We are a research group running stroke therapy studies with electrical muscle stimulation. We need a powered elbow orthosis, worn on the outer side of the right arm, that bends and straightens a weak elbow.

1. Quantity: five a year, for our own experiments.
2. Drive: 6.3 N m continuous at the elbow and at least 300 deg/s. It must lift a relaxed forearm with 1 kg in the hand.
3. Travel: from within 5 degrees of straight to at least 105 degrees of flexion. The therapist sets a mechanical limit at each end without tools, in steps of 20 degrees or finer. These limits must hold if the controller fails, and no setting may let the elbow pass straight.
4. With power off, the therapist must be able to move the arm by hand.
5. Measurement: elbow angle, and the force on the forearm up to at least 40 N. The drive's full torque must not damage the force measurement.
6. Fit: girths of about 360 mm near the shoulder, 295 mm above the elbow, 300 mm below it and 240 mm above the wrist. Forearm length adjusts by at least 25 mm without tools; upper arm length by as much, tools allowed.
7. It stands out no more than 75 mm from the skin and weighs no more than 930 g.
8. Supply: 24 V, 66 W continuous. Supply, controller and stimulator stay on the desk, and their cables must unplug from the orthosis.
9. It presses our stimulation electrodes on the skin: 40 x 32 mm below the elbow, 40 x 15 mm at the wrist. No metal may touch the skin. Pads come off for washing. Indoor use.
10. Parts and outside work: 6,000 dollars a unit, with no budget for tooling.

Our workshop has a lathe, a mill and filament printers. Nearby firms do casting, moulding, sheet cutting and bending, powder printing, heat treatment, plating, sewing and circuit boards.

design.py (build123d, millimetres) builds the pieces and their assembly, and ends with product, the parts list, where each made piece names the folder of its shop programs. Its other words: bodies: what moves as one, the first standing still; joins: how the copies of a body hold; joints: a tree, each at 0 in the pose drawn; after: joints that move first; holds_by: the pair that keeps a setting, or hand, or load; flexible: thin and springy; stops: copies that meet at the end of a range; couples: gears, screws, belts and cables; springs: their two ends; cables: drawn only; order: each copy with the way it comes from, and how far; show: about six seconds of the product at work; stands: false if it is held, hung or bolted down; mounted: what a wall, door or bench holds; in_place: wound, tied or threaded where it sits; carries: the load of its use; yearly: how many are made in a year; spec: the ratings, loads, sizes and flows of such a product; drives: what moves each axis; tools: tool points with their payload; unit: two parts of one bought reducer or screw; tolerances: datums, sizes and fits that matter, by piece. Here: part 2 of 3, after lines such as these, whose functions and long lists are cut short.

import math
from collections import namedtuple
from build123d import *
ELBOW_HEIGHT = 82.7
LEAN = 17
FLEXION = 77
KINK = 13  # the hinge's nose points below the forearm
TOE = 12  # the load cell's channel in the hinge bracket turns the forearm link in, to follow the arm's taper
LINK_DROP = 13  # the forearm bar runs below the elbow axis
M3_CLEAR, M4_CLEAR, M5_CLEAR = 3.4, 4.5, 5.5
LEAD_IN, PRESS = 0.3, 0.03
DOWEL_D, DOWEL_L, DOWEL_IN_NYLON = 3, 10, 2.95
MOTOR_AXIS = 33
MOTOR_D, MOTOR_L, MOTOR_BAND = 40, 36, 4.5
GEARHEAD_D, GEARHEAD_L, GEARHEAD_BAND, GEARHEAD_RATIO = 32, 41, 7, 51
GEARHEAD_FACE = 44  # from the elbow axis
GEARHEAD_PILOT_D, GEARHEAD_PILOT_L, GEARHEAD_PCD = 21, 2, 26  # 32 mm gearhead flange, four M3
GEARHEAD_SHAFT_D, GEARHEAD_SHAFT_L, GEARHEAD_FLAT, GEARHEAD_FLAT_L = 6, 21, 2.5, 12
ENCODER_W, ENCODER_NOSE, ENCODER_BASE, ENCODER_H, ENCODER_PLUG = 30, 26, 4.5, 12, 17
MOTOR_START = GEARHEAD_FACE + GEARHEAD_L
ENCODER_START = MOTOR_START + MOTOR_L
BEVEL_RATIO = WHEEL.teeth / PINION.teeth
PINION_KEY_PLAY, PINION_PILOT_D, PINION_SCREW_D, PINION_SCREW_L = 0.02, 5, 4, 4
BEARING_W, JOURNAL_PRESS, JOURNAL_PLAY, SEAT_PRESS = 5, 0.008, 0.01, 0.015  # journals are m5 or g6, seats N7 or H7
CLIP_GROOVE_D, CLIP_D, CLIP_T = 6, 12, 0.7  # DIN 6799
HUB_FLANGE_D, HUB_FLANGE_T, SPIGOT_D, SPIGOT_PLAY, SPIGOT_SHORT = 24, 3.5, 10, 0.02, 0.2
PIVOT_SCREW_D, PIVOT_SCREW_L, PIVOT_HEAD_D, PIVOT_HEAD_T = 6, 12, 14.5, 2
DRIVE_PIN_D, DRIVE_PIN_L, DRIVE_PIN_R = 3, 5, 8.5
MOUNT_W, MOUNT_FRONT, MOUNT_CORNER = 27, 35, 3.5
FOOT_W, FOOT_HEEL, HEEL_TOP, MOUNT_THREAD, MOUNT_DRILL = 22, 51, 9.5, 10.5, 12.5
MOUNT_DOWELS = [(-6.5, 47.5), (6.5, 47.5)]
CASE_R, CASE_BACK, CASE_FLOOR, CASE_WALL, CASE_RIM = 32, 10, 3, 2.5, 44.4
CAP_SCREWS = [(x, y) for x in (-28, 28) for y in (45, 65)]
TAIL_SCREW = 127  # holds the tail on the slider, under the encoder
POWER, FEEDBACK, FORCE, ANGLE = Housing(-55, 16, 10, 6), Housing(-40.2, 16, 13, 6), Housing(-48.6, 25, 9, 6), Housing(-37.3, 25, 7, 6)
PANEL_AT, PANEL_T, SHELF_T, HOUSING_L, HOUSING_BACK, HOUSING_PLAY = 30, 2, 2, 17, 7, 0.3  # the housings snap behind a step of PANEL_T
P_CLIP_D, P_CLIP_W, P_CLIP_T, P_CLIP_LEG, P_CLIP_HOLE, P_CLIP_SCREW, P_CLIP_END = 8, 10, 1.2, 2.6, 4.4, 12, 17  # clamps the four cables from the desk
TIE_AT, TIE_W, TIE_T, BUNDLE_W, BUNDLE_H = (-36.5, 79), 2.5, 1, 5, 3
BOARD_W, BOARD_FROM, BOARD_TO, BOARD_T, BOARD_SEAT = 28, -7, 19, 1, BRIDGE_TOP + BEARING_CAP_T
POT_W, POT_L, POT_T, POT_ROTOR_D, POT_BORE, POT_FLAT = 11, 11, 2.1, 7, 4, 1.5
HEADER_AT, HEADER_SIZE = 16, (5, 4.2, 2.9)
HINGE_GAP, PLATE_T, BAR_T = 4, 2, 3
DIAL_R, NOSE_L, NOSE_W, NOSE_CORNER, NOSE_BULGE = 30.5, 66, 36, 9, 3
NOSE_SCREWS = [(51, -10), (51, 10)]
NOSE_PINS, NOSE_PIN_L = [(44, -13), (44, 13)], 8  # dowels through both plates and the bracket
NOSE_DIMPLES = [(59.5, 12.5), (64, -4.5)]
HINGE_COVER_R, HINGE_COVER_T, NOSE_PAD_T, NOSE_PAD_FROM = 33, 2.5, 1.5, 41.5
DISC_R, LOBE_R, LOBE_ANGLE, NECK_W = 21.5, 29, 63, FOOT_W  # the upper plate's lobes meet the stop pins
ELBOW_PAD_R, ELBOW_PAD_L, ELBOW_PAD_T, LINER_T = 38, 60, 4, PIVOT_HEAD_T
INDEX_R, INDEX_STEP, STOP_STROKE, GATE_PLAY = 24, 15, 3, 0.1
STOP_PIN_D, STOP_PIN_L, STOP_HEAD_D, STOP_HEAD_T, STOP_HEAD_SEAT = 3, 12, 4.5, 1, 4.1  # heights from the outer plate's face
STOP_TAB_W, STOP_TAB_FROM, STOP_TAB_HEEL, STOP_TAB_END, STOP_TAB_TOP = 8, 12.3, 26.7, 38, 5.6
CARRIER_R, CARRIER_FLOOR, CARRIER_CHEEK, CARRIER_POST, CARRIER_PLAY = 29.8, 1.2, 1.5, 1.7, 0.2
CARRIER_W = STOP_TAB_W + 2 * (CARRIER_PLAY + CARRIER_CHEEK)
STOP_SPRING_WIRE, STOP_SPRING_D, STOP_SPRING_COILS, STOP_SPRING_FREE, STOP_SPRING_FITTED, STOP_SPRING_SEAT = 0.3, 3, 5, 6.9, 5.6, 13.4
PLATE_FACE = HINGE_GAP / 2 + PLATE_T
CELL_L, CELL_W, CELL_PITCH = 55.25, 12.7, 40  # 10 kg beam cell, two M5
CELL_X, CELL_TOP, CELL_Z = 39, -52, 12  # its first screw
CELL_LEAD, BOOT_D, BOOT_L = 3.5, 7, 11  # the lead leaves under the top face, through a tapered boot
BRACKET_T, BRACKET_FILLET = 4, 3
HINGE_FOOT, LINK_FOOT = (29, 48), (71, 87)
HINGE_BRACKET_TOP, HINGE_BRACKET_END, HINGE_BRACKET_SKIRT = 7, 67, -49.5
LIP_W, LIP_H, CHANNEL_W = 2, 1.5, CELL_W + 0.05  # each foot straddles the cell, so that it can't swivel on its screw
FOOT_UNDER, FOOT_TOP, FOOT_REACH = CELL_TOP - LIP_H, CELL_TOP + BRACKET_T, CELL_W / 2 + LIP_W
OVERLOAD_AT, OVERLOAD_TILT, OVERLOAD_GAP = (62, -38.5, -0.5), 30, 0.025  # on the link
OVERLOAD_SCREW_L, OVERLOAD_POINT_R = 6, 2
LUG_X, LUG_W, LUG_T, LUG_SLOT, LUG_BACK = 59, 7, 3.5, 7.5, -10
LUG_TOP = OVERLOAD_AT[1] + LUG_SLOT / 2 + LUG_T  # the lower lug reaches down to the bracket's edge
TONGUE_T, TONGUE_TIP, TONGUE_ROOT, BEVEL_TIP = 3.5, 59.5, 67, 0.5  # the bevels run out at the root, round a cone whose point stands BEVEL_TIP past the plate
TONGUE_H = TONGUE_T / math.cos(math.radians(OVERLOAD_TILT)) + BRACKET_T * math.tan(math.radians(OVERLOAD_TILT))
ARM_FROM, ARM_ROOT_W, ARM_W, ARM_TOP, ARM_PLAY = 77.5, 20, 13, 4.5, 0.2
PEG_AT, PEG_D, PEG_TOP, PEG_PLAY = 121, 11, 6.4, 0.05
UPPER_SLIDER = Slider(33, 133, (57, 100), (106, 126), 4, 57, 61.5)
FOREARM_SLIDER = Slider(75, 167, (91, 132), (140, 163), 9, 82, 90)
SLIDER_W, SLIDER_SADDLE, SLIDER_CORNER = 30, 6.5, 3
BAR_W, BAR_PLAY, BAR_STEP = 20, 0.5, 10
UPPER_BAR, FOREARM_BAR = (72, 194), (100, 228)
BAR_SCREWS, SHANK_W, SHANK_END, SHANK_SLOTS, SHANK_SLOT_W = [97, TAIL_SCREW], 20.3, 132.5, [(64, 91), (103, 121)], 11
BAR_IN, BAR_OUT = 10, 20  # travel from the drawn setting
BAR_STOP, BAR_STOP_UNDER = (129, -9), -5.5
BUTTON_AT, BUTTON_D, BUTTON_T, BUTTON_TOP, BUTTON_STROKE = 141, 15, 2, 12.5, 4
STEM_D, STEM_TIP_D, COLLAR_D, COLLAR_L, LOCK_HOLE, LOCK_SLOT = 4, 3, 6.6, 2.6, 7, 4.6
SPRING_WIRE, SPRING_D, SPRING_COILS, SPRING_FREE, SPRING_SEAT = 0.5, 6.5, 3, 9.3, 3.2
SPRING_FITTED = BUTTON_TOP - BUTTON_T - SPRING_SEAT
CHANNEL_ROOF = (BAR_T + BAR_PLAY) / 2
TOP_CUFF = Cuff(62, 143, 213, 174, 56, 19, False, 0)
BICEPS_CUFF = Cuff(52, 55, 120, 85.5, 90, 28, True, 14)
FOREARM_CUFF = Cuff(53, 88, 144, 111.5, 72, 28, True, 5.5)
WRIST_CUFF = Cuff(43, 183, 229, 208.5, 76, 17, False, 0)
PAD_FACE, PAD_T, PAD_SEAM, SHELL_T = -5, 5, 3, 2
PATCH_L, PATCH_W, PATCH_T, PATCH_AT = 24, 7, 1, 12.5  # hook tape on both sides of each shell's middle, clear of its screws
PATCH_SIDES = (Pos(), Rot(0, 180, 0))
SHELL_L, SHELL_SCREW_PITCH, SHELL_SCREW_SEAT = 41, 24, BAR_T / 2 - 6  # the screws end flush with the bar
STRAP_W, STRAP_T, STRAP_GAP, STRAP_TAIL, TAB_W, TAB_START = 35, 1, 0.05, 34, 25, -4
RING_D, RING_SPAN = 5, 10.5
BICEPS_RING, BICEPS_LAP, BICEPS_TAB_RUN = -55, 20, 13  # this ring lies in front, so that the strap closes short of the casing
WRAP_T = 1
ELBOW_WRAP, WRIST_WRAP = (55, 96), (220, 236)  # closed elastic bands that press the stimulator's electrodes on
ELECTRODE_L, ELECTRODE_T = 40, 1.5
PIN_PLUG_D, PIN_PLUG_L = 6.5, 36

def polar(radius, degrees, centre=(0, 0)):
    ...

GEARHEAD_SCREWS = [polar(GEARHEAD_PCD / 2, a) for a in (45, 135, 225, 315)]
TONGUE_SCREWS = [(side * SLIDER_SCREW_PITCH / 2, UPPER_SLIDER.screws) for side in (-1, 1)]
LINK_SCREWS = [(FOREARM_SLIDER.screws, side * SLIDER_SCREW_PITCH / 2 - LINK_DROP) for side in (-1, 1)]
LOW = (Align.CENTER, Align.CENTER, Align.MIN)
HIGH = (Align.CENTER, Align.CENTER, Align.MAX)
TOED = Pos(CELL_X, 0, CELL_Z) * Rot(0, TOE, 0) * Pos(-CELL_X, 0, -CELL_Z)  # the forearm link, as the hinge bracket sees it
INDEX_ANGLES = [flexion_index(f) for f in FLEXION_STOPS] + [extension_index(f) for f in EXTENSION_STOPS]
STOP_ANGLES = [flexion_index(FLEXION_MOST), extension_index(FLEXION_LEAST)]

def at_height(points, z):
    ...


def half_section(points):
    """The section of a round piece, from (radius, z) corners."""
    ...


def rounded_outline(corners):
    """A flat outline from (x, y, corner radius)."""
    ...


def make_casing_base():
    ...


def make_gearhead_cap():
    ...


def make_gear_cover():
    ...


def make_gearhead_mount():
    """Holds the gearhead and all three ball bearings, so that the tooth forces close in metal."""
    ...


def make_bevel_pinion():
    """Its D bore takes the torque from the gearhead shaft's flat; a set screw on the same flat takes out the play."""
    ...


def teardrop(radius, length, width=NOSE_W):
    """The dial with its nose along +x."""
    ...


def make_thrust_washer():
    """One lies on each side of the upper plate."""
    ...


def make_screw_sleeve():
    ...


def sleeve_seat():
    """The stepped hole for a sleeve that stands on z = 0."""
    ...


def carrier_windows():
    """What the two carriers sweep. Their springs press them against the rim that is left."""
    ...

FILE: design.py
def make_hinge_cover():
    top, seat = HINGE_COVER_T + NOSE_PAD_T, sleeve_seat()
    with BuildPart() as cover:
        extrude(teardrop(DIAL_R + 0.5, NOSE_L + 0.5, NOSE_W + 1), top)
        fillet(cover.edges().group_by(Axis.Z)[-1], 1.2)
        Cylinder(HINGE_COVER_R, HINGE_COVER_T, align=LOW)
        with Locations((0, 0, HINGE_COVER_T)):  # the dial lies lower than the nose
            Cylinder(NOSE_PAD_FROM, top, align=LOW, mode=Mode.SUBTRACT)
        Hole(HUB_FLANGE_D / 2 + 0.5)
        with Locations(NOSE_SCREWS):
            add(seat, mode=Mode.SUBTRACT)
        extrude(carrier_windows(), top, mode=Mode.SUBTRACT)
        with BuildSketch(Plane.XY.offset(HINGE_COVER_T)):  # a tick on the rim at each notch
            with Locations([Location(polar(HINGE_COVER_R + 0.5, a), a) for a in INDEX_ANGLES]):
                Rectangle(5, 0.8)
        extrude(amount=-0.5, mode=Mode.SUBTRACT)
        with Locations(at_height(NOSE_DIMPLES, top)):
            Cylinder(1.5, 1.5, align=HIGH, mode=Mode.SUBTRACT)
        with BuildSketch(Plane.XY.offset(top)):
            with Locations((NOSE_SCREWS[0][0] + 1.5, 0)):
                SlotOverall(21, 9.5)
        extrude(amount=-1, mode=Mode.SUBTRACT)
        with BuildSketch(Plane.XY.offset(top - 1)):
            with Locations((NOSE_SCREWS[0][0] + 4.5, 0)):
                SlotOverall(12, 7)
        extrude(amount=1.4)
    return cover.part


def make_stop_carrier():
    """Slides round between the shaft's hub and the cover's rim, guides its tab, and gives the spring a post to push on. x runs from the elbow axis."""
    with BuildPart() as carrier:
        with BuildSketch():
            Rectangle(CARRIER_R, CARRIER_W, align=(Align.MIN, Align.CENTER))
            Circle(CARRIER_R, mode=Mode.INTERSECT)
            Circle(HUB_FLANGE_D / 2 + CARRIER_PLAY, mode=Mode.SUBTRACT)
            with Locations((INDEX_R + STOP_STROKE / 2, 0)):
                SlotCenterToCenter(STOP_STROKE, STOP_PIN_D + 2 * CARRIER_PLAY, mode=Mode.SUBTRACT)
        extrude(amount=STOP_TAB_TOP)
        with Locations((0, 0, CARRIER_FLOOR)):
            Box(3 * CARRIER_R, CARRIER_W - 2 * CARRIER_CHEEK, STOP_TAB_TOP, align=LOW, mode=Mode.SUBTRACT)
        with Locations((STOP_SPRING_SEAT + STOP_SPRING_FITTED, 0, CARRIER_FLOOR)):
            Box(CARRIER_POST, STOP_SPRING_D, STOP_SPRING_D + CARRIER_PLAY, align=(Align.MIN, Align.CENTER, Align.MIN))
    return carrier.part


def make_stop_tab():
    """Carries the stop pin, and stands out from under the casing, which keeps it and its carrier on the dial. x runs from the elbow axis."""
    under, grip = CARRIER_FLOOR + CARRIER_PLAY, STOP_TAB_END - STOP_TAB_W / 2
    with BuildPart() as tab:
        with BuildSketch(Plane.XY.offset(under)):
            with Locations((grip, 0)):
                Circle(STOP_TAB_W / 2)
                Rectangle(grip - STOP_TAB_FROM, STOP_TAB_W, align=(Align.MAX, Align.CENTER))
        extrude(amount=STOP_TAB_TOP - under)
        fillet(tab.edges().group_by(Axis.Z)[-1].group_by(Axis.X)[-1] + tab.edges().group_by(Axis.Z)[-1].filter_by(Axis.X), 0.6)
        with BuildSketch():  # the grip passes over the cover's rim
            Circle(STOP_TAB_END + 1)
            Circle(STOP_TAB_HEEL, mode=Mode.SUBTRACT)
        extrude(amount=HINGE_COVER_T + CARRIER_PLAY, mode=Mode.SUBTRACT)
        with Locations((STOP_SPRING_SEAT, 0, under)):  # pocket for the spring and the carrier's post
            Box(STOP_SPRING_FITTED + CARRIER_POST + CARRIER_PLAY, STOP_SPRING_D + 2 * CARRIER_PLAY, STOP_SPRING_D + CARRIER_PLAY, align=(Align.MIN, Align.CENTER, Align.MIN), mode=Mode.SUBTRACT)
        with Locations((INDEX_R, 0, STOP_TAB_TOP)):
            CounterBoreHole(DOWEL_IN_NYLON / 2, STOP_HEAD_D / 2 + 0.1, STOP_TAB_TOP - STOP_HEAD_SEAT)
        with Locations((grip + 0.5, 0, STOP_TAB_TOP)):  # a dimple for the fingernail
            Cone(1.8, 2.3, 1.5, align=HIGH, mode=Mode.SUBTRACT)
    return tab.part


def make_stop_spring():
    return tube(STOP_SPRING_D - 2 * STOP_SPRING_WIRE, STOP_SPRING_D, STOP_SPRING_FITTED)


def make_pad_liner():
    """Levels the inner plate with the pivot screw's flat head. It is hook tape, from which the elbow pad peels off."""
    with BuildPart() as liner:
        extrude(teardrop(DIAL_R, ELBOW_PAD_L), LINER_T)
        Hole(PIVOT_HEAD_D / 2 + 0.5)
    return liner.part


def make_elbow_pad():
    """Closed all over: no metal faces the skin."""
    with BuildPart() as pad:
        extrude(teardrop(ELBOW_PAD_R, ELBOW_PAD_L, NOSE_W + 10), ELBOW_PAD_T)
    return pad.part


# ---------------------------------------------------------------- force sensor


def hinge_bracket_corners():
    left, right = HINGE_FOOT
    return [(left, FOOT_UNDER, 0), (right, FOOT_UNDER, 0), (right, HINGE_BRACKET_SKIRT, 3.2), (HINGE_BRACKET_END, HINGE_BRACKET_SKIRT, 1),
            (HINGE_BRACKET_END, HINGE_BRACKET_TOP, 6), (left + 12, HINGE_BRACKET_TOP, 4), (left, -20, 10)]


def link_bracket_corners():
    left, right = LINK_FOOT
    end, top, under = FOREARM_SLIDER.seat - 1, NECK_W / 2 + 1 - LINK_DROP, -NECK_W / 2 - 1 - LINK_DROP
    tongue_top, tongue_under = OVERLOAD_AT[1] + TONGUE_H / 2, OVERLOAD_AT[1] - TONGUE_H / 2
    return [(left, FOOT_UNDER, 0), (right, FOOT_UNDER, 0), (right, under - 4, 3.2), (end, under, 3), (end, top, 2), (left, top, 3),
            (left, tongue_top, 3.2), (TONGUE_TIP, tongue_top, 0.5), (TONGUE_TIP, tongue_under, 0.5), (left, tongue_under, 3.2)]


HINGE_BRACKET_HOLES, HINGE_BRACKET_PINS = ([polar(math.hypot(x, y), math.degrees(math.atan2(y, x)) - KINK) for x, y in holes] for holes in (NOSE_SCREWS, NOSE_PINS))
HINGE_BRACKET_FACE, LINK_BRACKET_FACE = HINGE_GAP / 2, BAR_T / 2


def overload_point(side):
    """The tip of the upper (1) or lower (-1) overload screw, in the hinge bracket's frame."""
    centre = TOED * Pos(OVERLOAD_AT) * Rot(-OVERLOAD_TILT, 0, 0) * Pos(0, side * (TONGUE_T / 2 + OVERLOAD_GAP + OVERLOAD_POINT_R), 0)
    return centre.position - Vector(0, side * OVERLOAD_POINT_R, 0)


def bevel_foot(side):
    """y of the line along which the point of the tongue's upper (1) or lower (-1) bevel lies."""
    return OVERLOAD_AT[1] + side * (TONGUE_H / 2 + BEVEL_TIP * math.tan(math.radians(OVERLOAD_TILT)))


def arm_corners(play=0):
    """The link bracket's arm, about the bar's middle line: its root under the screws, and the run to the peg."""
    start, step, end = ARM_FROM - play, FOREARM_SLIDER.seat - 1 + play, PEG_AT + ARM_W / 2 + play
    side = [(start, ARM_ROOT_W / 2 + play, 3), (step, ARM_ROOT_W / 2 + play, 0), (step, ARM_W / 2 + play, 3.2 - play), (end, ARM_W / 2 + play, 6)]
    return side + [(x, -y, radius) for x, y, radius in side[::-1]]


def sensor_bracket(corners, face, foot, screw, toe):
    """An upright whose outer face lies at z = face, with a foot that reaches outward over the load cell and straddles it at the angle toe."""
    on_cell = Pos(screw, CELL_TOP, CELL_Z) * Rot(0, toe, 0)
    with BuildPart() as bracket:
        extrude(rounded_outline(corners).moved(Pos(0, 0, face - BRACKET_T)), BRACKET_T)
        with BuildSketch(Plane.YZ.offset(foot[0])):
            with Locations((FOOT_UNDER, face)):
                Rectangle(FOOT_TOP - FOOT_UNDER, 2 * CELL_Z, align=Align.MIN)
            with Locations((FOOT_TOP, face)):
                Rectangle(BRACKET_FILLET, BRACKET_FILLET, align=Align.MIN)
            with Locations((FOOT_TOP + BRACKET_FILLET, face + BRACKET_FILLET)):
                Circle(BRACKET_FILLET, mode=Mode.SUBTRACT)
        extrude(amount=foot[1] - foot[0])
        with Locations(on_cell):
            Box(CELL_L, 2 * LIP_H, CHANNEL_W, align=(Align.CENTER, Align.MAX, Align.CENTER), mode=Mode.SUBTRACT)
            Cylinder(M5_CLEAR / 2, 2 * BRACKET_T + 1, rotation=(90, 0, 0), mode=Mode.SUBTRACT)
        with Locations(on_cell * Pos(0, 0, FOOT_REACH)):
            Box(CELL_L, CELL_W, CELL_W, align=LOW, mode=Mode.SUBTRACT)
    return bracket.part


def make_hinge_bracket():
    plain = sensor_bracket(hinge_bracket_corners(), HINGE_BRACKET_FACE, HINGE_FOOT, CELL_X, TOE)
    with BuildPart() as bracket:
        add(plain)
        with Locations(HINGE_BRACKET_HOLES):
            Hole(M4_CLEAR / 2)
        with Locations(HINGE_BRACKET_PINS):
            Hole((DOWEL_D - PRESS) / 2)
        with BuildSketch(Plane.XY.offset(LUG_BACK)):  # the overload stop's two lugs
            with Locations((LUG_X, LUG_TOP)):
                Rectangle(LUG_W, LUG_TOP - HINGE_BRACKET_SKIRT, align=(Align.CENTER, Align.MAX))
            with Locations((LUG_X, OVERLOAD_AT[1])):
                Rectangle(LUG_W, LUG_SLOT, mode=Mode.SUBTRACT)
        extrude(amount=HINGE_BRACKET_FACE - BRACKET_T - LUG_BACK)
        for side in (1, -1):
            with Locations(overload_point(side) - Vector(0, side, 0)):
                Cylinder(1.5, 2 * OVERLOAD_SCREW_L, rotation=(-90 * side, 0, 0), align=LOW, mode=Mode.SUBTRACT)
    return bracket.part


def tongue_bevel():
    """A vee along -x with a cone at its end; its point lies on the x axis and it opens toward +z."""
    height = BRACKET_T + 2 * BEVEL_TIP
    radius = height * math.tan(math.radians(OVERLOAD_TILT))
    with BuildPart() as vee:
        with BuildSketch(Plane.YZ):
            Polygon((0, 0), (radius, height), (-radius, height), align=None)
        extrude(amount=TONGUE_TIP - TONGUE_ROOT - 1)
        Cone(0, radius, height, align=LOW)
    return vee.part


def make_link_bracket():
    plain, vee = sensor_bracket(link_bracket_corners(), LINK_BRACKET_FACE, LINK_FOOT, CELL_X + CELL_PITCH, 0), tongue_bevel()
    with BuildPart() as bracket:
        add(plain)
        extrude(rounded_outline(arm_corners()).moved(Pos(0, -LINK_DROP, LINK_BRACKET_FACE)), ARM_TOP - LINK_BRACKET_FACE)
        with Locations((FOREARM_SLIDER.seat - 1, -LINK_DROP, CHANNEL_ROOF)):  # the bar slides under the arm
            Box(PEG_AT, SLIDER_W, BAR_T, align=(Align.MIN, Align.CENTER, Align.MAX), mode=Mode.SUBTRACT)
        with Locations((PEG_AT, -LINK_DROP, ARM_TOP)):
            Cylinder((PEG_D - PEG_PLAY) / 2, PEG_TOP - ARM_TOP, align=LOW)
        chamfer(bracket.edges().filter_by(GeomType.CIRCLE).filter_by_position(Axis.Z, PEG_TOP - 0.01, PEG_TOP + 0.01), LEAD_IN)
        with Locations(LINK_SCREWS):
            Hole(2)
        with Locations(Pos(TONGUE_ROOT, bevel_foot(-1), LINK_BRACKET_FACE - BRACKET_T - BEVEL_TIP), Pos(TONGUE_ROOT, bevel_foot(1), LINK_BRACKET_FACE + BEVEL_TIP) * Rot(180, 0, 0)):
            add(vee, mode=Mode.SUBTRACT)
    return bracket.part


# ---------------------------------------------------------------- sliders, bars and cuff shells


def limb_centre(cuff):
    return PAD_FACE - cuff.radius


def on_pad(cuff, corners):
    """A curved plate of that plan, still filled down to the limb."""
    with BuildPart() as plate:
        extrude(rounded_outline(corners), -cuff.radius / 2)
        with BuildSketch(Plane.YZ):
            with Locations((0, limb_centre(cuff))):
                Circle(cuff.radius + SHELL_T)
        extrude(amount=2 * cuff.end, mode=Mode.INTERSECT)
    return plate.part


def wing(cuff, start, end, half_width):
    return on_pad(cuff, [(start, -SLIDER_W / 4, 0), (start + 4, -half_width, 4), (end - 4, -half_width, 4), (end, -SLIDER_W / 4, 0),
                         (end, SLIDER_W / 4, 0), (end - 4, half_width, 4), (start + 4, half_width, 4), (start, SLIDER_W / 4, 0)])


def limb_section(cuff):
    with BuildSketch(Plane.YZ) as section:
        with Locations((0, limb_centre(cuff))):
            Circle(cuff.radius)
    return section.sketch


def slider_body(slider, cuff, roof, seat_w):
    """A channel for the bar, with a block at each end, a saddle for the strap between them, and the cuff's wings."""
    half, under = SLIDER_W / 2, PAD_FACE - 4
    saddle_from, saddle_to = cuff.strap - STRAP_W / 2 - 0.5, cuff.strap + STRAP_W / 2 + 0.5
    plan = rounded_outline([(slider.start, -slider.nose, 2), (slider.start + 5, -half, 4), (slider.end, -half, 9), (slider.end, half, 9), (slider.start + 5, half, 4), (slider.start, slider.nose, 2)])
    wings = [wing(cuff, *ends, cuff.wing) for ends in (slider.wing, slider.small_wing)]
    with BuildPart() as body:
        extrude(plan.moved(Pos(0, 0, under)), CASE_BACK - under)
        fillet(body.edges().group_by(Axis.Z)[-1], 1.8)
        with BuildSketch(Plane.YZ.offset(saddle_from)):
            Rectangle(2 * SLIDER_W, 2 * CASE_BACK, align=(Align.CENTER, Align.MIN))
            RectangleRounded(SLIDER_W, 2 * SLIDER_SADDLE, SLIDER_CORNER, mode=Mode.SUBTRACT)
        extrude(amount=saddle_to - saddle_from, mode=Mode.SUBTRACT)
        add(wings)
        extrude(limb_section(cuff), slider.end + 1, mode=Mode.SUBTRACT)
        for z, width in ((BAR_T / 2, seat_w), (-BAR_T / 2, 2 * SLIDER_W)):  # open seat for the tongue that is screwed to it
            with Locations((slider.seat, 0, z)):
                Box(slider.seat, width, SLIDER_W, align=(Align.MAX, Align.CENTER, Align.MAX), mode=Mode.SUBTRACT)
        with Locations((slider.seat, 0, roof)):
            Box(slider.end, BAR_W + BAR_PLAY, roof + CHANNEL_ROOF, align=(Align.MIN, Align.CENTER, Align.MAX), mode=Mode.SUBTRACT)
        with Locations([(slider.end - 12, side * half, CASE_BACK) for side in (-1, 1)]):  # edge notches
            Box(5, 5, 6, mode=Mode.SUBTRACT)
    return body.part


def make_upper_slider():
    """Sits on the upper hinge plate's shank, whose edges take the biceps cuff's load. No moment of the elbow passes through it."""
    body = slider_body(UPPER_SLIDER, BICEPS_CUFF, CHANNEL_ROOF + BAR_T, NECK_W + 0.4)
    with BuildPart() as slider:
        add(body)
        with Locations([(y, x) for x, y in TONGUE_SCREWS]):
            Cylinder(M4_CLEAR / 2, CASE_BACK, align=LOW, mode=Mode.SUBTRACT)
        with Locations((TAIL_SCREW, 0, 0)):
            Cylinder(2, CASE_BACK, align=LOW, mode=Mode.SUBTRACT)
        with Locations([(x, 0) for x in BAR_SCREWS]):
            Cylinder(4.2, CASE_BACK, align=HIGH, mode=Mode.SUBTRACT)
        with BuildSketch():  # a fork round the gearhead mount's foot, and windows under the strap and the casing
            with Locations((FOOT_HEEL + 0.2, 0)):
                RectangleRounded(FOOT_HEEL, FOOT_W + 0.4, MOUNT_CORNER, align=(Align.MAX, Align.CENTER))
            with Locations((BICEPS_CUFF.strap, 0)):
                RectangleRounded(STRAP_W - 2, BAR_W - 4, 4)
            with Locations((UPPER_SLIDER.end - 20, 0)):
                RectangleRounded(15, BAR_W - 2, 2)
        extrude(amount=CASE_BACK, both=True, mode=Mode.SUBTRACT)
    return slider.part


def make_forearm_slider():
    body, half, seat = slider_body(FOREARM_SLIDER, FOREARM_CUFF, CHANNEL_ROOF, 2 * SLIDER_W), SLIDER_W / 2, FOREARM_SLIDER.seat
    start, cheek = FOREARM_SLIDER.start + 7, NECK_W / 2 + 1.5
    flare = on_pad(FOREARM_CUFF, [(start, cheek, 0), (seat + 6, cheek, 0), (seat + 6, half + 8, 0), (seat - 2, half + 2, 10), (start, half + 0.5, 0)])
    pocket, sleeve = rounded_outline(arm_corners(ARM_PLAY)), sleeve_seat()
    with BuildPart() as slider:
        add([body, flare])  # the upper wing flares out of the nose
        with Locations((start, cheek, BAR_T / 2)):
            Box(seat - start, half - cheek, CASE_BACK, align=(Align.MIN, Align.MIN, Align.MAX))
        extrude(limb_section(FOREARM_CUFF), FOREARM_SLIDER.end, mode=Mode.SUBTRACT)
        with Locations((*BAR_STOP, BAR_STOP_UNDER + DOWEL_L)):
            Cylinder(DOWEL_IN_NYLON / 2, 2 * DOWEL_L, align=HIGH, mode=Mode.SUBTRACT)
        extrude(pocket.moved(Pos(0, 0, ARM_TOP)), -2 * CASE_BACK, mode=Mode.SUBTRACT)  # for the link bracket's arm and its peg
        with Locations((PEG_AT, 0, ARM_TOP)):
            Cylinder(PEG_D / 2, CASE_BACK, align=LOW, mode=Mode.SUBTRACT)
        with Locations([(x, y + LINK_DROP, ARM_TOP) for x, y in LINK_SCREWS]):
            add(sleeve, mode=Mode.SUBTRACT)
        with Locations((BUTTON_AT, 0, CASE_BACK)):  # guard ring round the button
            Cone(BUTTON_D / 2 + 2.5, BUTTON_D / 2 + 1.5, 1.5, align=LOW)
        with Locations((BUTTON_AT, 0, BUTTON_TOP - BUTTON_T - BUTTON_STROKE)):
            Cylinder(BUTTON_D / 2 + 0.25, CASE_BACK, align=LOW, mode=Mode.SUBTRACT)
        with Locations((BUTTON_AT, 0, SPRING_SEAT)):
            Cylinder(SPRING_D / 2 + 0.5, CASE_BACK, align=LOW, mode=Mode.SUBTRACT)
            Cylinder(STEM_D / 2 + 0.2, SPRING_SEAT, align=HIGH, mode=Mode.SUBTRACT)
        with Locations((BUTTON_AT, 0, 0)):
            Cylinder(COLLAR_D / 2 + 0.25, CASE_BACK, align=HIGH, mode=Mode.SUBTRACT)
        with BuildSketch(Plane.XY.offset(CASE_BACK - 2)):  # pocket from the arm's side
            with Locations((FOREARM_SLIDER.end - 10, 0)):
                RectangleRounded(11, BAR_W - 4, 2)
        extrude(amount=-2 * CASE_BACK, mode=Mode.SUBTRACT)
    return slider.part


def shell_screws(cuff):
    return [(cuff.strap + side * SHELL_SCREW_PITCH / 2, 0) for side in (-1, 1)]


def bar_outline(ends):
    with BuildSketch() as outline:
        with Locations((sum(ends) / 2, 0)):
            RectangleRounded(ends[1] - ends[0], BAR_W, 4)
    return outline.sketch


UPPER_BAR_HOLES = [(x, 0) for x in range(BAR_SCREWS[0] - BAR_OUT, BAR_SCREWS[1] + BAR_IN + 1, BAR_STEP)]
LOCK_HOLES = [(BUTTON_AT + x, 0) for x in range(-BAR_OUT, BAR_IN + 1, BAR_STEP)]


def make_upper_bar():
    with BuildPart() as bar:
        extrude(bar_outline(UPPER_BAR), BAR_T)
        with Locations(UPPER_BAR_HOLES):
            Hole(2)
        with Locations(shell_screws(TOP_CUFF)):
            Hole(1.5)
    return bar.part


def make_forearm_bar():
    """The lock's collar fills one of the round holes; its stem passes along the slot between them."""
    with BuildPart() as bar:
        extrude(bar_outline(FOREARM_BAR), BAR_T)
        with BuildSketch():
            with Locations(LOCK_HOLES):
                Circle(LOCK_HOLE / 2)
            with Locations(LOCK_HOLES[0]):
                Rectangle(BAR_IN + BAR_OUT, LOCK_SLOT, align=(Align.MIN, Align.CENTER))
            with Locations((BAR_STOP[0] - BAR_OUT - DOWEL_D / 2, BAR_STOP[1] + DOWEL_D / 2 + BAR_PLAY)):
                RectangleRounded(BAR_IN + BAR_OUT + DOWEL_D, BAR_W / 2, 1, align=(Align.MIN, Align.MAX))
        extrude(amount=BAR_T, mode=Mode.SUBTRACT)
        with Locations(shell_screws(WRIST_CUFF)):
            Hole(1.5)
    return bar.part


def cuff_shell(cuff):
    plate = wing(cuff, cuff.strap - SHELL_L / 2, cuff.strap + SHELL_L / 2, cuff.wing)
    with BuildPart() as shell:
        add(plate)
        with Locations((cuff.strap, 0, -BAR_T / 2)):
            Box(SHELL_L - 4, BAR_W, 5, align=HIGH)
        extrude(limb_section(cuff), 2 * cuff.end, mode=Mode.SUBTRACT)
        with Locations([Location((x, y, SHELL_SCREW_SEAT), (180, 0, 0)) for x, y in shell_screws(cuff)]):
            CounterSinkHole(M3_CLEAR / 2, 3.36, counter_sink_angle=90)
            Cylinder(3.36, 2, align=LOW, mode=Mode.SUBTRACT)
    return shell.part


def make_top_shell():
    return cuff_shell(TOP_CUFF)


def make_wrist_shell():
    return cuff_shell(WRIST_CUFF)


def button_section():
    tip, stem, head, under = (STEM_TIP_D + PRESS) / 2, STEM_D / 2, BUTTON_D / 2, BUTTON_TOP - BUTTON_T
    end = CHANNEL_ROOF - COLLAR_L
    return [(tip - LEAD_IN, end), (tip, end + LEAD_IN), (tip, CHANNEL_ROOF), (stem, CHANNEL_ROOF), (stem, under), (head, under), (head, BUTTON_TOP - 0.6), (head - 1.5, BUTTON_TOP)]


def make_button():
    section = button_section()
    with BuildPart() as button:
        revolve(half_section([(0, section[0][1]), *section, (0, BUTTON_TOP)]), Axis.Z)
    return button.part


def make_lock_collar():
    bore, outside = STEM_TIP_D / 2, COLLAR_D / 2
    with BuildPart() as collar:
        revolve(half_section([(bore, 0), (outside, 0), (outside, COLLAR_L - LEAD_IN), (outside - LEAD_IN, COLLAR_L), (bore + LEAD_IN, COLLAR_L), (bore, COLLAR_L - LEAD_IN)]), Axis.Z)
    return collar.part


def make_button_spring():
    return tube(SPRING_D - 2 * SPRING_WIRE, SPRING_D, SPRING_FITTED)


# ---------------------------------------------------------------- pads and straps: z along the limb, y toward the bar, x forward

Arc = namedtuple("Arc", "centre radius start sweep")  # a strip's middle line; a positive sweep turns left


def pad_edge(cuff, degrees):
    """How far a pad's edge toward the elbow is drawn back, by the angle from the front."""
    return cuff.scallop * ((1 + math.cos(math.radians(degrees))) / 2) ** 1.5 + 0.5


def elbow_side(cuff):
    """The way along a cuff's z in which the elbow lies."""
    return 1 if cuff in (TOP_CUFF, BICEPS_CUFF) else -1


def hook_patch(cuff, play=0):
    """Hook tape on the shell's inner face, in front of its middle; z = 0 lies under the strap. With play, its hollow in the foam."""
    with BuildPart() as patch:
        with BuildSketch():
            Circle(cuff.radius + play)
            Circle(cuff.radius - PATCH_T, mode=Mode.SUBTRACT)
            with Locations((PATCH_AT, cuff.radius)):
                Rectangle(PATCH_W + 2 * play, cuff.radius, mode=Mode.INTERSECT)
        extrude(amount=PATCH_L / 2 + play, both=True)
    return patch.part


def cuff_pad(cuff):
    """A strip of foam rolled to a ring whose ends meet on the side of the body."""
    width, side, angles = cuff.end - cuff.start, elbow_side(cuff), range(-90, 271, 15)
    hollow, hollow_at = hook_patch(cuff, 0.2), side * ((cuff.start + cuff.end) / 2 - cuff.strap)
    with BuildPart() as pad:
        with BuildSketch(Plane.YZ.rotated((0, 0, 180 + PAD_SEAM / 2))):
            with Locations((cuff.radius - PAD_T / 2, 0)):
                Rectangle(PAD_T, width)
        revolve(axis=Axis.Z, revolution_arc=360 - PAD_SEAM)
        with Locations([Pos(0, 0, hollow_at) * turn for turn in PATCH_SIDES]):  # the foam gives round the hook patches
            add(hollow, mode=Mode.SUBTRACT)
        if cuff.scallop:
            rims = [Edge.make_spline([Vector(*polar(r, a), side * (width / 2 - pad_edge(cuff, a))) for a in angles[:-1]], periodic=True, parameters=list(angles))
                    for r in (cuff.radius - 2 * PAD_T, cuff.radius + PAD_T)]
            add(Solid.extrude(Face.make_surface_from_curves(*rims), (0, 0, 2 * side * cuff.scallop)), mode=Mode.SUBTRACT)
    return pad.part


def wrap_band(cuff, ends):
    """Elastic webbing, sewn into a ring."""
    with BuildPart() as band:
        with BuildSketch():
            Circle(cuff.radius - PAD_T)
            Circle(cuff.radius - PAD_T - WRAP_T, mode=Mode.SUBTRACT)
        extrude(amount=(ends[1] - ends[0]) / 2, both=True)
    return band.part

def make_top_pad():
    return cuff_pad(TOP_CUFF)


def make_biceps_pad():
    return cuff_pad(BICEPS_CUFF)


def make_forearm_pad():
    return cuff_pad(FOREARM_CUFF)


def make_wrist_pad():
    return cuff_pad(WRIST_CUFF)


def make_top_hook_patch():
    return hook_patch(TOP_CUFF)


def make_biceps_hook_patch():
    return hook_patch(BICEPS_CUFF)


def make_forearm_hook_patch():
    return hook_patch(FOREARM_CUFF)


def make_wrist_hook_patch():
    return hook_patch(WRIST_CUFF)


def make_elbow_wrap():
    return wrap_band(FOREARM_CUFF, ELBOW_WRAP)


def make_wrist_wrap():
    return wrap_band(WRIST_CUFF, WRIST_WRAP)


def heading(first, second):
    """Direction of the straight run from one wrapped circle (centre, radius; positive to the left) to the next."""
    dx, dy = second[0][0] - first[0][0], second[0][1] - first[0][1]
    return math.degrees(math.atan2(dy, dx) - math.asin((second[1] - first[1]) / math.hypot(dx, dy)))


def taut_path(wraps, first, last):
    """The arcs of a strip that is drawn tight over circles, with the headings at which it begins and ends."""
    headings = [first, *(heading(a, b) for a, b in zip(wraps, wraps[1:])), last]
    arcs = []
    for (centre, radius), before, after in zip(wraps, headings, headings[1:]):
        way = math.copysign(1, radius)
        arcs.append(Arc(centre, abs(radius), before - 90 * way, way * ((after - before) * way % 360)))
    return arcs


def arc_point(arc, part, left=0.0):
    return polar(arc.radius - math.copysign(1, arc.sweep) * left, arc.start + arc.sweep * part, arc.centre)


def layer(number):
    """Height of the middle of a strap's first, second or third layer."""
    return STRAP_T / 2 + (number - 1) * (STRAP_T + STRAP_GAP)


def strap_corners(cuff):
    """Centres of the front and rear edge that the strap passes over, and their radius."""
    if cuff.on_slider:
        x, y, radius = SLIDER_W / 2 - SLIDER_CORNER, SLIDER_SADDLE - SLIDER_CORNER, SLIDER_CORNER
    else:
        x, y, radius = BAR_W / 2, 0, BAR_T / 2
    return (x, y - limb_centre(cuff)), (-x, y - limb_centre(cuff)), radius


def ring_place(cuff):
    """The middle of the ring and the strap's direction there: on the run from the rear edge down to the pad, or on the front of the biceps pad."""
    height = cuff.radius + STRAP_T + RING_D / 2 + STRAP_GAP
    if cuff == BICEPS_CUFF:
        return polar(height, BICEPS_RING), BICEPS_RING + 90
    _, rear, radius = strap_corners(cuff)
    way = heading((rear, radius + layer(1)), ((0, 0), cuff.radius + layer(1)))
    return polar(-2 - RING_SPAN / 2, way, polar(height, way - 90)), way


def ring_bars(cuff):
    """The ring's two bars as circles that the strap folds round."""
    middle, way = ring_place(cuff)
    return [(polar(side * RING_SPAN / 2, way, middle), -(RING_D / 2 + STRAP_GAP + layer(1))) for side in (1, -1)]


def strap_path(cuff):
    """Sewn round the ring's far bar, once round the limb, through the ring and back over the bar: arcs, and the straight ends before and after them."""
    front, rear, radius = strap_corners(cuff)
    far, near = ring_bars(cuff)
    wraps = [((0, 0), -cuff.radius - layer(2)), far, ((0, 0), cuff.radius + layer(1)), (front, radius + layer(1)), (rear, radius + layer(1)), near, (rear, -radius - layer(2))]
    return taut_path(wraps, ring_place(cuff)[1] + STRAP_TAIL - 180, 0), 2, 2 * front[0] - 1


def tab_path(cuff):
    front, _, radius = strap_corners(cuff)
    return taut_path([(front, -radius - layer(3)), ((0, 0), -cuff.radius - layer(2))], 0, -cuff.tab_reach), front[0] - TAB_START, 2


def biceps_strap_path():
    """From its closing end on the hook tab: through the ring, once under the casing, and round the limb to the bar that it is sewn to."""
    cuff = BICEPS_CUFF
    front, rear, radius = strap_corners(cuff)
    near, far = ring_bars(cuff)
    pad = ((0, 0), cuff.radius + layer(1))
    wraps = [((0, 0), -cuff.radius - layer(3)), near, pad, (front, radius + layer(1)), (rear, radius + layer(1)), pad, far, ((0, 0), -cuff.radius - layer(2))]
    return taut_path(wraps, BICEPS_LAP - cuff.tab_reach, BICEPS_RING - STRAP_TAIL - 90), 2, 2


def biceps_tab_path():
    """Sewn under the strap's end; it stops on the run up to the slider, in a finger's reach."""
    cuff = BICEPS_CUFF
    front, _, radius = strap_corners(cuff)
    run = heading((front, -radius - layer(2)), ((0, 0), -cuff.radius - layer(2)))
    return taut_path([((0, 0), -cuff.radius - layer(2))], run, -cuff.tab_reach), BICEPS_TAB_RUN, 2


def strip(arcs, lead, trail, width):
    """Webbing along a path of arcs and straight runs."""
    first, last = arcs[0], arcs[-1]
    back, on = first.start - math.copysign(90, first.sweep), last.start + last.sweep + math.copysign(90, last.sweep)
    with BuildPart() as webbing:
        with BuildSketch():
            with BuildLine():
                ends = []
                for left in (STRAP_T / 2, -STRAP_T / 2):
                    start = point = polar(lead, back, arc_point(first, 0, left))
                    for arc in arcs:
                        Line(point, arc_point(arc, 0, left))
                        ThreePointArc(*(arc_point(arc, part, left) for part in (0, 0.5, 1)))
                        point = arc_point(arc, 1, left)
                    Line(point, polar(trail, on, point))
                    ends.append((start, polar(trail, on, point)))
                for a, b in zip(*ends):
                    Line(a, b)
            make_face()
        extrude(amount=width / 2, both=True)
    return webbing.part


def make_top_strap():
    return strip(*strap_path(TOP_CUFF), STRAP_W)


def make_biceps_strap():
    return strip(*biceps_strap_path(), STRAP_W)


def make_forearm_strap():
    return strip(*strap_path(FOREARM_CUFF), STRAP_W)


def make_wrist_strap():
    return strip(*strap_path(WRIST_CUFF), STRAP_W)


def make_top_hook_tab():
    return strip(*tab_path(TOP_CUFF), TAB_W)


def make_biceps_hook_tab():
    return strip(*biceps_tab_path(), TAB_W)


def make_forearm_hook_tab():
    return strip(*tab_path(FOREARM_CUFF), TAB_W)


def make_wrist_hook_tab():
    return strip(*tab_path(WRIST_CUFF), TAB_W)


def make_strap_ring():
    with BuildPart() as ring:
        with BuildSketch(Plane.XZ):
            RectangleRounded(RING_SPAN + RING_D, STRAP_W + 2 + 2 * RING_D, RING_D + 0.8)
            RectangleRounded(RING_SPAN - RING_D, STRAP_W + 2, 0.8, mode=Mode.SUBTRACT)
        extrude(amount=RING_D / 2, both=True)
        fillet(ring.edges().group_by(Axis.Y)[0] + ring.edges().group_by(Axis.Y)[-1], RING_D / 2 - 0.05)
    return ring.part


# ---------------------------------------------------------------- bought units: the motor's parts have z up the arm, x forward, y toward the brace


def tube(bore, outside, length):
    with BuildPart() as ring:
        with BuildSketch():
            Circle(outside / 2)
            Circle(bore / 2, mode=Mode.SUBTRACT)
        extrude(amount=length)
    return ring.part


def bearing_ring(sizes, outer):
    ring = tube(*(sizes[2:] if outer else sizes[:2]), BEARING_W)
    with BuildPart() as race:
        add(ring)
        chamfer(race.edges().filter_by(GeomType.CIRCLE).group_by(SortBy.RADIUS)[-1 if outer else 0], LEAD_IN)
        if outer:  # the shields lie below the ring's faces
            with Locations((0, 0, 0), (0, 0, BEARING_W)):
                Cylinder(sizes[3] / 2 - 1.1, 0.4, mode=Mode.SUBTRACT)
    return race.part


def make_gearhead_case():
    r, pilot, bore = GEARHEAD_D / 2, GEARHEAD_PILOT_D / 2, GEARHEAD_SHAFT_D / 2 + 0.03
    with BuildPart() as case:
        revolve(half_section([(bore, -1), (7.5, -1), (7.5, -GEARHEAD_PILOT_L), (pilot, -GEARHEAD_PILOT_L), (pilot, 0), (r, 0), (r, GEARHEAD_L), (13, GEARHEAD_L), (13, 9), (bore, 9)]), Axis.Z)
        with Locations(GEARHEAD_SCREWS):
            Cylinder(1.5, 5.5, align=LOW, mode=Mode.SUBTRACT)
        seam = GEARHEAD_L - GEARHEAD_BAND  # of the motor's flange, which three sunk screws hold
        revolve(half_section([(r - 0.4, seam), (r + 0.1, seam - 0.5), (r + 0.1, seam + 0.5)]), Axis.Z, mode=Mode.SUBTRACT)
        with Locations([Rot(0, 0, a) * Pos(r, 0, seam + GEARHEAD_BAND / 2) * Rot(0, 90, 0) for a in (-70, 50, 170)]):
            Cylinder(2, 1, mode=Mode.SUBTRACT)
            Box(0.6, 3, 2.4, mode=Mode.SUBTRACT)
    return case.part


def make_gearhead_output():
    r, tip = GEARHEAD_SHAFT_D / 2, -GEARHEAD_SHAFT_L
    with BuildPart() as output:
        revolve(half_section([(0, tip), (r - 0.4, tip), (r, tip + 0.4), (r, 9.1), (12.5, 9.1), (12.5, GEARHEAD_L - 0.1), (3.2, GEARHEAD_L - 0.1), (3.2, GEARHEAD_L - 10), (0, GEARHEAD_L - 10)]), Axis.Z)
        with Locations((GEARHEAD_FLAT, 0, tip)):
            Box(r, 2 * r, GEARHEAD_FLAT_L, align=(Align.MIN, Align.CENTER, Align.MIN), mode=Mode.SUBTRACT)
    return output.part


def make_motor_stator():
    r = MOTOR_D / 2
    with BuildPart() as stator:
        revolve(half_section([(3.03, 0), (r - 1, 0), (r, 1), (r, MOTOR_L - 1), (r - 1, MOTOR_L), (3.03, MOTOR_L), (3.03, MOTOR_L - 5), (10.5, MOTOR_L - 5), (10.5, 5), (3.03, 5)]), Axis.Z)
        for z in (MOTOR_BAND, MOTOR_L - MOTOR_BAND):  # seams of the end shields
            revolve(half_section([(r - 0.4, z), (r + 0.1, z - 0.5), (r + 0.1, z + 0.5)]), Axis.Z, mode=Mode.SUBTRACT)
        with Locations((-r, 0, MOTOR_L - 7)):  # outlet of the leads
            Box(4, 12, 6)
    return stator.part


def make_motor_rotor():
    """Sun gear, shaft, magnet and the encoder's code disc."""
    disc = MOTOR_L + ENCODER_BASE + 1.5
    with BuildPart() as rotor:
        revolve(half_section([(0, -9), (3, -9), (3, 5.1), (10, 5.1), (10, MOTOR_L - 5.1), (3, MOTOR_L - 5.1), (3, disc), (11, disc), (11, disc + 0.6), (4, disc + 0.6), (4, disc + 3), (0, disc + 3)]), Axis.Z)
    return rotor.part


def encoder_outline(nose):
    with BuildSketch() as outline:
        Circle(ENCODER_W / 2)
        with Locations((-nose, 0)):
            RectangleRounded(nose + 2, ENCODER_W, 2, align=(Align.MIN, Align.CENTER))
    return outline.sketch


def make_encoder_base():
    with BuildPart() as base:
        extrude(encoder_outline(ENCODER_NOSE), ENCODER_BASE)
        Hole(3.5)
        with Locations((-ENCODER_NOSE, 0, ENCODER_BASE)):  # keyed five-way socket
            Box(4, 18, 5.5, align=(Align.MIN, Align.CENTER, Align.MIN))
        with Locations((-ENCODER_NOSE, 0, ENCODER_BASE + 1.5)):
            Box(3.5, 13, 3.5, align=(Align.MIN, Align.CENTER, Align.CENTER), mode=Mode.SUBTRACT)
    return base.part


def make_encoder_cover():
    with BuildPart() as cover:
        extrude(encoder_outline(ENCODER_NOSE - 4), ENCODER_H - ENCODER_BASE)
        fillet(cover.edges().group_by(Axis.Z)[-1], 1.5)
        Cylinder(12.5, ENCODER_H - ENCODER_BASE - 1.5, align=LOW, mode=Mode.SUBTRACT)
    return cover.part


def make_encoder_plug():
    with BuildPart() as plug:
        with Locations((3.5, 0, 0)):
            Box(ENCODER_PLUG + 3.5, 13.04, 3.54, align=(Align.MAX, Align.CENTER, Align.CENTER))
        with Locations((1 - ENCODER_PLUG, 0, 1.75)):
            Box(2, 11, 1, align=LOW)
    return plug.part


def make_potentiometer_case():
    with BuildPart() as case:
        with BuildSketch():
            RectangleRounded(POT_W, POT_L, 1.5)
            Circle(POT_ROTOR_D / 2 + 0.03, mode=Mode.SUBTRACT)
        extrude(amount=POT_T)
        with Locations((0, 0, 0.7)):
            Cylinder(POT_ROTOR_D / 2 + 1, 0.7, align=LOW, mode=Mode.SUBTRACT)
    return case.part


def make_potentiometer_rotor():
    with BuildPart() as rotor:
        with Locations((0, 0, 0.1)):
            Cylinder(POT_ROTOR_D / 2, POT_T - 0.1, align=LOW)
        with Locations((0, 0, 0.75)):
            Cylinder(POT_ROTOR_D / 2 + 0.9, 0.6, align=LOW)
        with BuildSketch():
            Circle(POT_BORE / 2)
            with Locations((POT_FLAT, 0)):
                Rectangle(POT_BORE, POT_BORE, align=(Align.MIN, Align.CENTER), mode=Mode.SUBTRACT)
        extrude(amount=POT_T, mode=Mode.SUBTRACT)
    return rotor.part


def make_sensor_header():
    with BuildPart() as header:
        Box(*HEADER_SIZE, align=LOW)
        with Locations((0, 1, HEADER_SIZE[2] / 2)):
            Box(4, 4, 2, mode=Mode.SUBTRACT)
    return header.part


def make_sensor_plug():
    with BuildPart() as plug:
        with Locations((0, 1.5, HEADER_SIZE[2] / 2)):
            Box(4.04, 5, 2.04)
    return plug.part


def make_load_cell():
    """z up from its top face, x from the first screw."""
    with BuildPart() as cell:
        with Locations((CELL_PITCH / 2, 0, 0)):
            Box(CELL_L, CELL_W, CELL_W, align=HIGH)
        with Locations([(CELL_PITCH / 2 + x, 0, -CELL_W / 2) for x in (-3, 3)]):
            Cylinder(5, CELL_W, rotation=(90, 0, 0), mode=Mode.SUBTRACT)
        with Locations((0, 0), (CELL_PITCH, 0)):
            Hole(2.5)
    return cell.part


def make_gauge_potting():
    with BuildPart() as potting:
        with BuildSketch():
            with Locations((CELL_PITCH / 2, 0)):
                RectangleRounded(19, CELL_W - 0.7, 2)
        extrude(amount=1.2)
        fillet(potting.edges().group_by(Axis.Z)[-1], 0.9)
    return potting.part


def make_lead_boot():
    """The strain relief on the load cell's end; z along the lead."""
    with BuildPart() as boot:
        Cone(BOOT_D / 2, 1.4, BOOT_L, align=LOW)
        Hole(0.8)
    return boot.part


def make_housing(housing):
    """A crimp housing that is wired first and then snapped into the connector block: z from the block's back toward its mouth."""
    w, h, mouth = housing.width, housing.height, HOUSING_L - HOUSING_BACK
    with BuildPart() as body:
        with Locations((0, 0, -HOUSING_BACK)):
            Box(w, h, HOUSING_L, align=LOW)
        Box(w + 1.4, h - 2, 1.5, align=HIGH)  # ribs that stop on the block
        with BuildSketch(Plane.XZ):  # a barb on each side wall of the shroud
            for side in (-1, 1):
                add(rounded_outline([(side * w / 2, PANEL_T + 0.05, 0), (side * (w / 2 + 0.55), PANEL_T + 0.05, 0), (side * w / 2, PANEL_T + 2.5, 0)]))
        extrude(amount=1, both=True)
        with Locations((0, 0, -1)):
            Box(w - 1.2, h - 1.2, mouth + 1, align=LOW, mode=Mode.SUBTRACT)
        with Locations((w / 4, h / 2 - 0.6, -1)):  # key
            Box(0.8, 1.2, mouth + 1, align=LOW)
    return body.part


def make_power_connector():
    return make_housing(POWER)


def make_feedback_connector():
    return make_housing(FEEDBACK)


def make_force_connector():
    return make_housing(FORCE)


def make_angle_connector():
    return make_housing(ANGLE)


def make_cable_tie():
    """Drawn through the shelf and round the leads, with its tail cut off; z from the shelf's underside."""
    height = SHELF_T + BUNDLE_H
    with BuildPart() as tie:
        with BuildSketch(Plane.XZ):
            with Locations((0, height / 2)):
                RectangleRounded(BUNDLE_W + 2 * TIE_T, height + 2 * TIE_T, TIE_T)
                Rectangle(BUNDLE_W, height, mode=Mode.SUBTRACT)
        extrude(amount=TIE_W / 2, both=True)
        Box(4.7, 5, 3.6, align=HIGH)
    return tie.part


def make_cable_clip():
    """A nylon P-clip, drawn shut: its leg lies on z = 0, the cables run along y, and the screw is at +x. The latch's two lips stand out at -x, in the fingers' reach."""
    loop = P_CLIP_D / 2 + P_CLIP_T
    middle = loop + 0.2  # the loop sinks a little into the leg
    with BuildPart() as clip:
        with BuildSketch(Plane.XZ):
            with Locations((0, middle)):
                Circle(loop)
            with Locations((-loop, middle)):
                Rectangle(4, 4)
            with Locations((-3, 0)):
                Rectangle(P_CLIP_END + 3, P_CLIP_LEG, align=Align.MIN)
            with Locations((0, middle)):
                Circle(P_CLIP_D / 2, mode=Mode.SUBTRACT)
            with Locations((-loop, middle)):  # here the loop opens
                Rectangle(5, 0.3, mode=Mode.SUBTRACT)
        extrude(amount=P_CLIP_W / 2, both=True)
        with Locations((P_CLIP_SCREW, 0)):
            Cylinder(P_CLIP_HOLE / 2, P_CLIP_W, mode=Mode.SUBTRACT)
        fillet(clip.edges().filter_by(Axis.Z).group_by(Axis.X)[-1], 0.4 * P_CLIP_W)
    return clip.part


def skin_radius(electrode):
    return electrode.cuff.radius - PAD_T - WRAP_T


def make_electrode(electrode):
    """A carbon rubber patch, curved to the limb; z from the edge at which its lead leaves."""
    arc = math.degrees(ELECTRODE_L / skin_radius(electrode))
    with BuildPart() as patch:
        with BuildSketch(Plane.XZ.rotated((0, 0, -arc / 2))):
            with Locations((skin_radius(electrode) - ELECTRODE_T / 2, -electrode.lead_side * electrode.width / 2)):
                Rectangle(ELECTRODE_T, electrode.width)
        revolve(axis=Axis.Z, revolution_arc=arc)
    return patch.part


def make_pin_plug():
    """The stimulator's pin and socket, joined."""
    r = PIN_PLUG_D / 2
    with BuildPart() as plug:
        revolve(half_section([(0, 0), (1.8, 0), (2.4, 3), (2.4, 16), (r, 17), (r, PIN_PLUG_L - 6), (2, PIN_PLUG_L), (0, PIN_PLUG_L)]), Axis.Z)
    return plug.part


# ---------------------------------------------------------------- standard fasteners


def hex_socket(across, z):
    with BuildSketch(Plane.XY.offset(z)) as socket:
        RegularPolygon(across / 2, 6, major_radius=False)
    return socket.sketch


def shank(d, length):
    return [(0, -length), (d * 0.38, -length), (d / 2, d * 0.12 - length)]


def make_cap_screw(length):
    """ISO 4762 M3."""
    with BuildPart() as screw:
        revolve(half_section([*shank(3, length), (1.5, 0), (2.75, 0), (2.75, 2.7), (2.5, 3), (0, 3)]), Axis.Z)
        extrude(hex_socket(2.5, 3), -1.6, mode=Mode.SUBTRACT)
    return screw.part


def domed_screw(d, length, head_d, rim, height):
    with BuildPart() as screw:
        with BuildSketch(Plane.XZ):
            with BuildLine():
                Polyline((head_d * 0.24, height), (0, height), *shank(d, length), (d / 2, 0), (head_d / 2, 0), (head_d / 2, rim))
                RadiusArc((head_d / 2, rim), (head_d * 0.24, height), -head_d * 0.55)
            make_face()
        revolve(axis=Axis.Z)
    return screw.part


def make_button_screw(d, length):
    """ISO 7380."""
    blank = domed_screw(d, length, 1.9 * d, 0.08 * d, 0.55 * d)
    with BuildPart() as screw:
        add(blank)
        extrude(hex_socket({3: 2, 4: 2.5, 5: 3}[d], 0.55 * d), -0.33 * d, mode=Mode.SUBTRACT)
    return screw.part


def make_pan_screw(d, length):
    """ISO 7045."""
    blank = domed_screw(d, length, {2.5: 5, 3: 5.6}[d], 0.35 * d, 0.8 * d)
    with BuildPart() as screw:
        add(blank)
        with Locations((0, 0, 0.8 * d)):
            for angle in (0, 90):
                Box(d, 0.22 * d, 0.45 * d, rotation=(0, 0, angle), align=HIGH, mode=Mode.SUBTRACT)
    return screw.part


def make_countersunk_screw(length):
    """ISO 10642 M3."""
    with BuildPart() as screw:
        revolve(half_section([*shank(3, length), (1.5, -1.86), (3.36, 0), (0, 0)]), Axis.Z)
        extrude(hex_socket(2, 0), -1.3, mode=Mode.SUBTRACT)
    return screw.part


def make_pinion_screw():
    """ISO 4026."""
    with BuildPart() as screw:
        revolve(half_section([*shank(PINION_SCREW_D, PINION_SCREW_L), (PINION_SCREW_D / 2, 0), (0, 0)]), Axis.Z)
        extrude(hex_socket(2, 0), -1.5, mode=Mode.SUBTRACT)
    return screw.part


def make_overload_screw():
    """An M3 set screw with a round point, which lies at the origin."""
    with BuildPart() as screw:
        with Locations((0, 0, OVERLOAD_POINT_R)):
            Sphere(OVERLOAD_POINT_R)
            Cylinder(OVERLOAD_POINT_R, OVERLOAD_SCREW_L, align=LOW)
        Cylinder(1.5, OVERLOAD_SCREW_L, align=LOW, mode=Mode.INTERSECT)
        extrude(hex_socket(1.5, OVERLOAD_SCREW_L), -2, mode=Mode.SUBTRACT)
    return screw.part


def make_pivot_screw():
    """A socket screw with a wide, flat head."""
    shaft, head = PIVOT_SCREW_D / 2, PIVOT_HEAD_D / 2
    with BuildPart() as screw:
        revolve(half_section([*shank(PIVOT_SCREW_D, PIVOT_SCREW_L), (shaft, 0), (head, 0), (head, PIVOT_HEAD_T / 2), (head - 1.5, PIVOT_HEAD_T), (0, PIVOT_HEAD_T)]), Axis.Z)
        extrude(hex_socket(4, PIVOT_HEAD_T), -2.6, mode=Mode.SUBTRACT)
    return screw.part


def make_stop_pin():
    """A hardened pin with a head. The upper plate's lobe loads it in double shear, between the two hinge plates."""
    pin, head = STOP_PIN_D / 2, STOP_HEAD_D / 2
    with BuildPart() as stop:
        revolve(half_section([(0, -STOP_PIN_L), (pin - LEAD_IN, -STOP_PIN_L), (pin, LEAD_IN - STOP_PIN_L), (pin, 0), (head, 0), (head, STOP_HEAD_T), (0, STOP_HEAD_T)]), Axis.Z)
    return stop.part


def make_shaft_clip():
    """DIN 6799, open toward +x."""
    with BuildPart() as clip:
        with BuildSketch():
            Circle(CLIP_D / 2)
            Circle(CLIP_GROOVE_D / 2, mode=Mode.SUBTRACT)
            Rectangle(CLIP_D, 5.3, align=(Align.MIN, Align.CENTER), mode=Mode.SUBTRACT)
        extrude(amount=CLIP_T)
    return clip.part


def make_nut(d, across, height):
    with BuildPart() as nut:
        extrude(hex_socket(across, 0), height)
        Hole(d / 2)
    return nut.part


def make_dowel(d, length):
    """ISO 2338."""
    with BuildPart() as pin:
        Cylinder(d / 2, length, align=LOW)
        chamfer(pin.edges().filter_by(GeomType.CIRCLE), LEAD_IN)
    return pin.part


def make_insert(d, length):
    with BuildPart() as insert:
        Cylinder(d / 2 + 0.5, length, align=HIGH)
        Hole(d / 2)
    return insert.part


# ---------------------------------------------------------------- places

UPPER = Pos(0, 0, ELBOW_HEIGHT) * Rot(0, -LEAN, 0) * Rot(90, 0, 0)
FOREARM = UPPER * Rot(0, 0, FLEXION - 90)
HINGE = FOREARM * Rot(0, 0, -KINK)
LINK = FOREARM * TOED
UPPER_RAIL = UPPER * Rot(0, 0, 90)
TOP_RAIL = UPPER_RAIL * Pos(0, 0, BAR_T)
FOREARM_RAIL = LINK * Pos(0, -LINK_DROP, 0)
FLIP = Rot(180, 0, 0)
CELL = LINK * Pos(CELL_X, CELL_TOP, CELL_Z) * Rot(-90, 0, 0)
BOOT = CELL * Pos((CELL_PITCH - CELL_L) / 2, 0, -CELL_LEAD) * Rot(0, -90, 0)
CLIP = UPPER * Pos(*CAP_SCREWS[0], CASE_BACK) * FLIP
BOARD = UPPER * Pos(0, 0, BOARD_SEAT)
SHAFT = HINGE  # the drive pins clock the shaft and the wheel to the hinge plates
WHEEL_PLACE = SHAFT * Pos(0, 0, MOTOR_AXIS) * FLIP


def on_motor_axis(y):
    return UPPER * Pos(0, y, MOTOR_AXIS) * Rot(-90, 0, 0)


PINION_PLACE = on_motor_axis(0) * Rot(0, 0, (FLEXION - 90 - KINK) * BEVEL_RATIO)


def housing_place(housing):
    return UPPER * Pos(housing.x, PANEL_AT, housing.z) * Rot(90, 0, 0)


STOPS = [HINGE * Rot(0, 0, angle) * Pos(0, 0, PLATE_FACE) for angle in STOP_ANGLES]


def cuff_place(cuff, along):
    """z toward the hand, x forward."""
    rail, way = {TOP_CUFF: TOP_RAIL, BICEPS_CUFF: UPPER_RAIL}.get(cuff, FOREARM_RAIL), -elbow_side(cuff)
    return rail * Location(Plane((along, 0, limb_centre(cuff)), x_dir=(0, way, 0), z_dir=(way, 0, 0)))


def pad_place(cuff):
    return cuff_place(cuff, (cuff.start + cuff.end) / 2)


def strap_place(cuff):
    return cuff_place(cuff, cuff.strap)


def strap_ring_place(cuff):
    middle, way = ring_place(cuff)
    return strap_place(cuff) * Location(middle, way)


def electrode_place(electrode):
    return cuff_place(electrode.cuff, electrode.wrap[electrode.lead_side > 0]) * Rot(0, 0, electrode.angle)


ELBOW_PLUG = LINK * Pos(79, -53, -14) * Rot(0, 0, 14) * Rot(90, 0, 0)
WRIST_PLUG = LINK * Pos(212, -60, -22) * Rot(0, 0, -26) * Rot(90, 0, 0)

if __name__ == "__main__":
    strap_ring, overload_screw, screw_sleeve, thrust_washer = make_strap_ring(), make_overload_screw(), make_screw_sleeve(), make_thrust_washer()
    stop_carrier, stop_tab, stop_pin, stop_spring = make_stop_carrier(), make_stop_tab(), make_stop_pin(), make_stop_spring()
    drive_pin, dowel, cap_nut = make_dowel(DRIVE_PIN_D, DRIVE_PIN_L), make_dowel(DOWEL_D, DOWEL_L), make_nut(3, 5.5, 2.4)
    shell_screw, pin_plug = make_countersunk_screw(6), make_pin_plug()
    assembly = Compound(children=[
        UPPER * make_casing_base(),  # Casing base-1
        UPPER * make_gearhead_cap(),  # Gearhead cap-1
        UPPER * make_gear_cover(),  # Gear cover-1
        UPPER * make_gearhead_mount(),  # Gearhead mount-1
        *[UPPER * Pos(x, y, -BAR_T / 2) * dowel for x, y in MOUNT_DOWELS],  # Dowel
        on_motor_axis(GEARHEAD_FACE) * make_gearhead_case(),  # Gearhead case-1
        PINION_PLACE * Pos(0, 0, GEARHEAD_FACE) * make_gearhead_output(),  # Gearhead output-1
        on_motor_axis(MOTOR_START) * make_motor_stator(),  # Motor stator-1
        on_motor_axis(MOTOR_START) * make_motor_rotor(),  # Motor rotor-1
        on_motor_axis(ENCODER_START) * make_encoder_base(),  # Encoder base-1
        on_motor_axis(ENCODER_START + ENCODER_BASE) * make_encoder_cover(),  # Encoder cover-1
        on_motor_axis(ENCODER_START + ENCODER_BASE + 1.5) * Pos(-ENCODER_NOSE, 0) * make_encoder_plug(),  # Encoder plug-1
        PINION_PLACE * make_bevel_pinion(),  # Bevel pinion-1
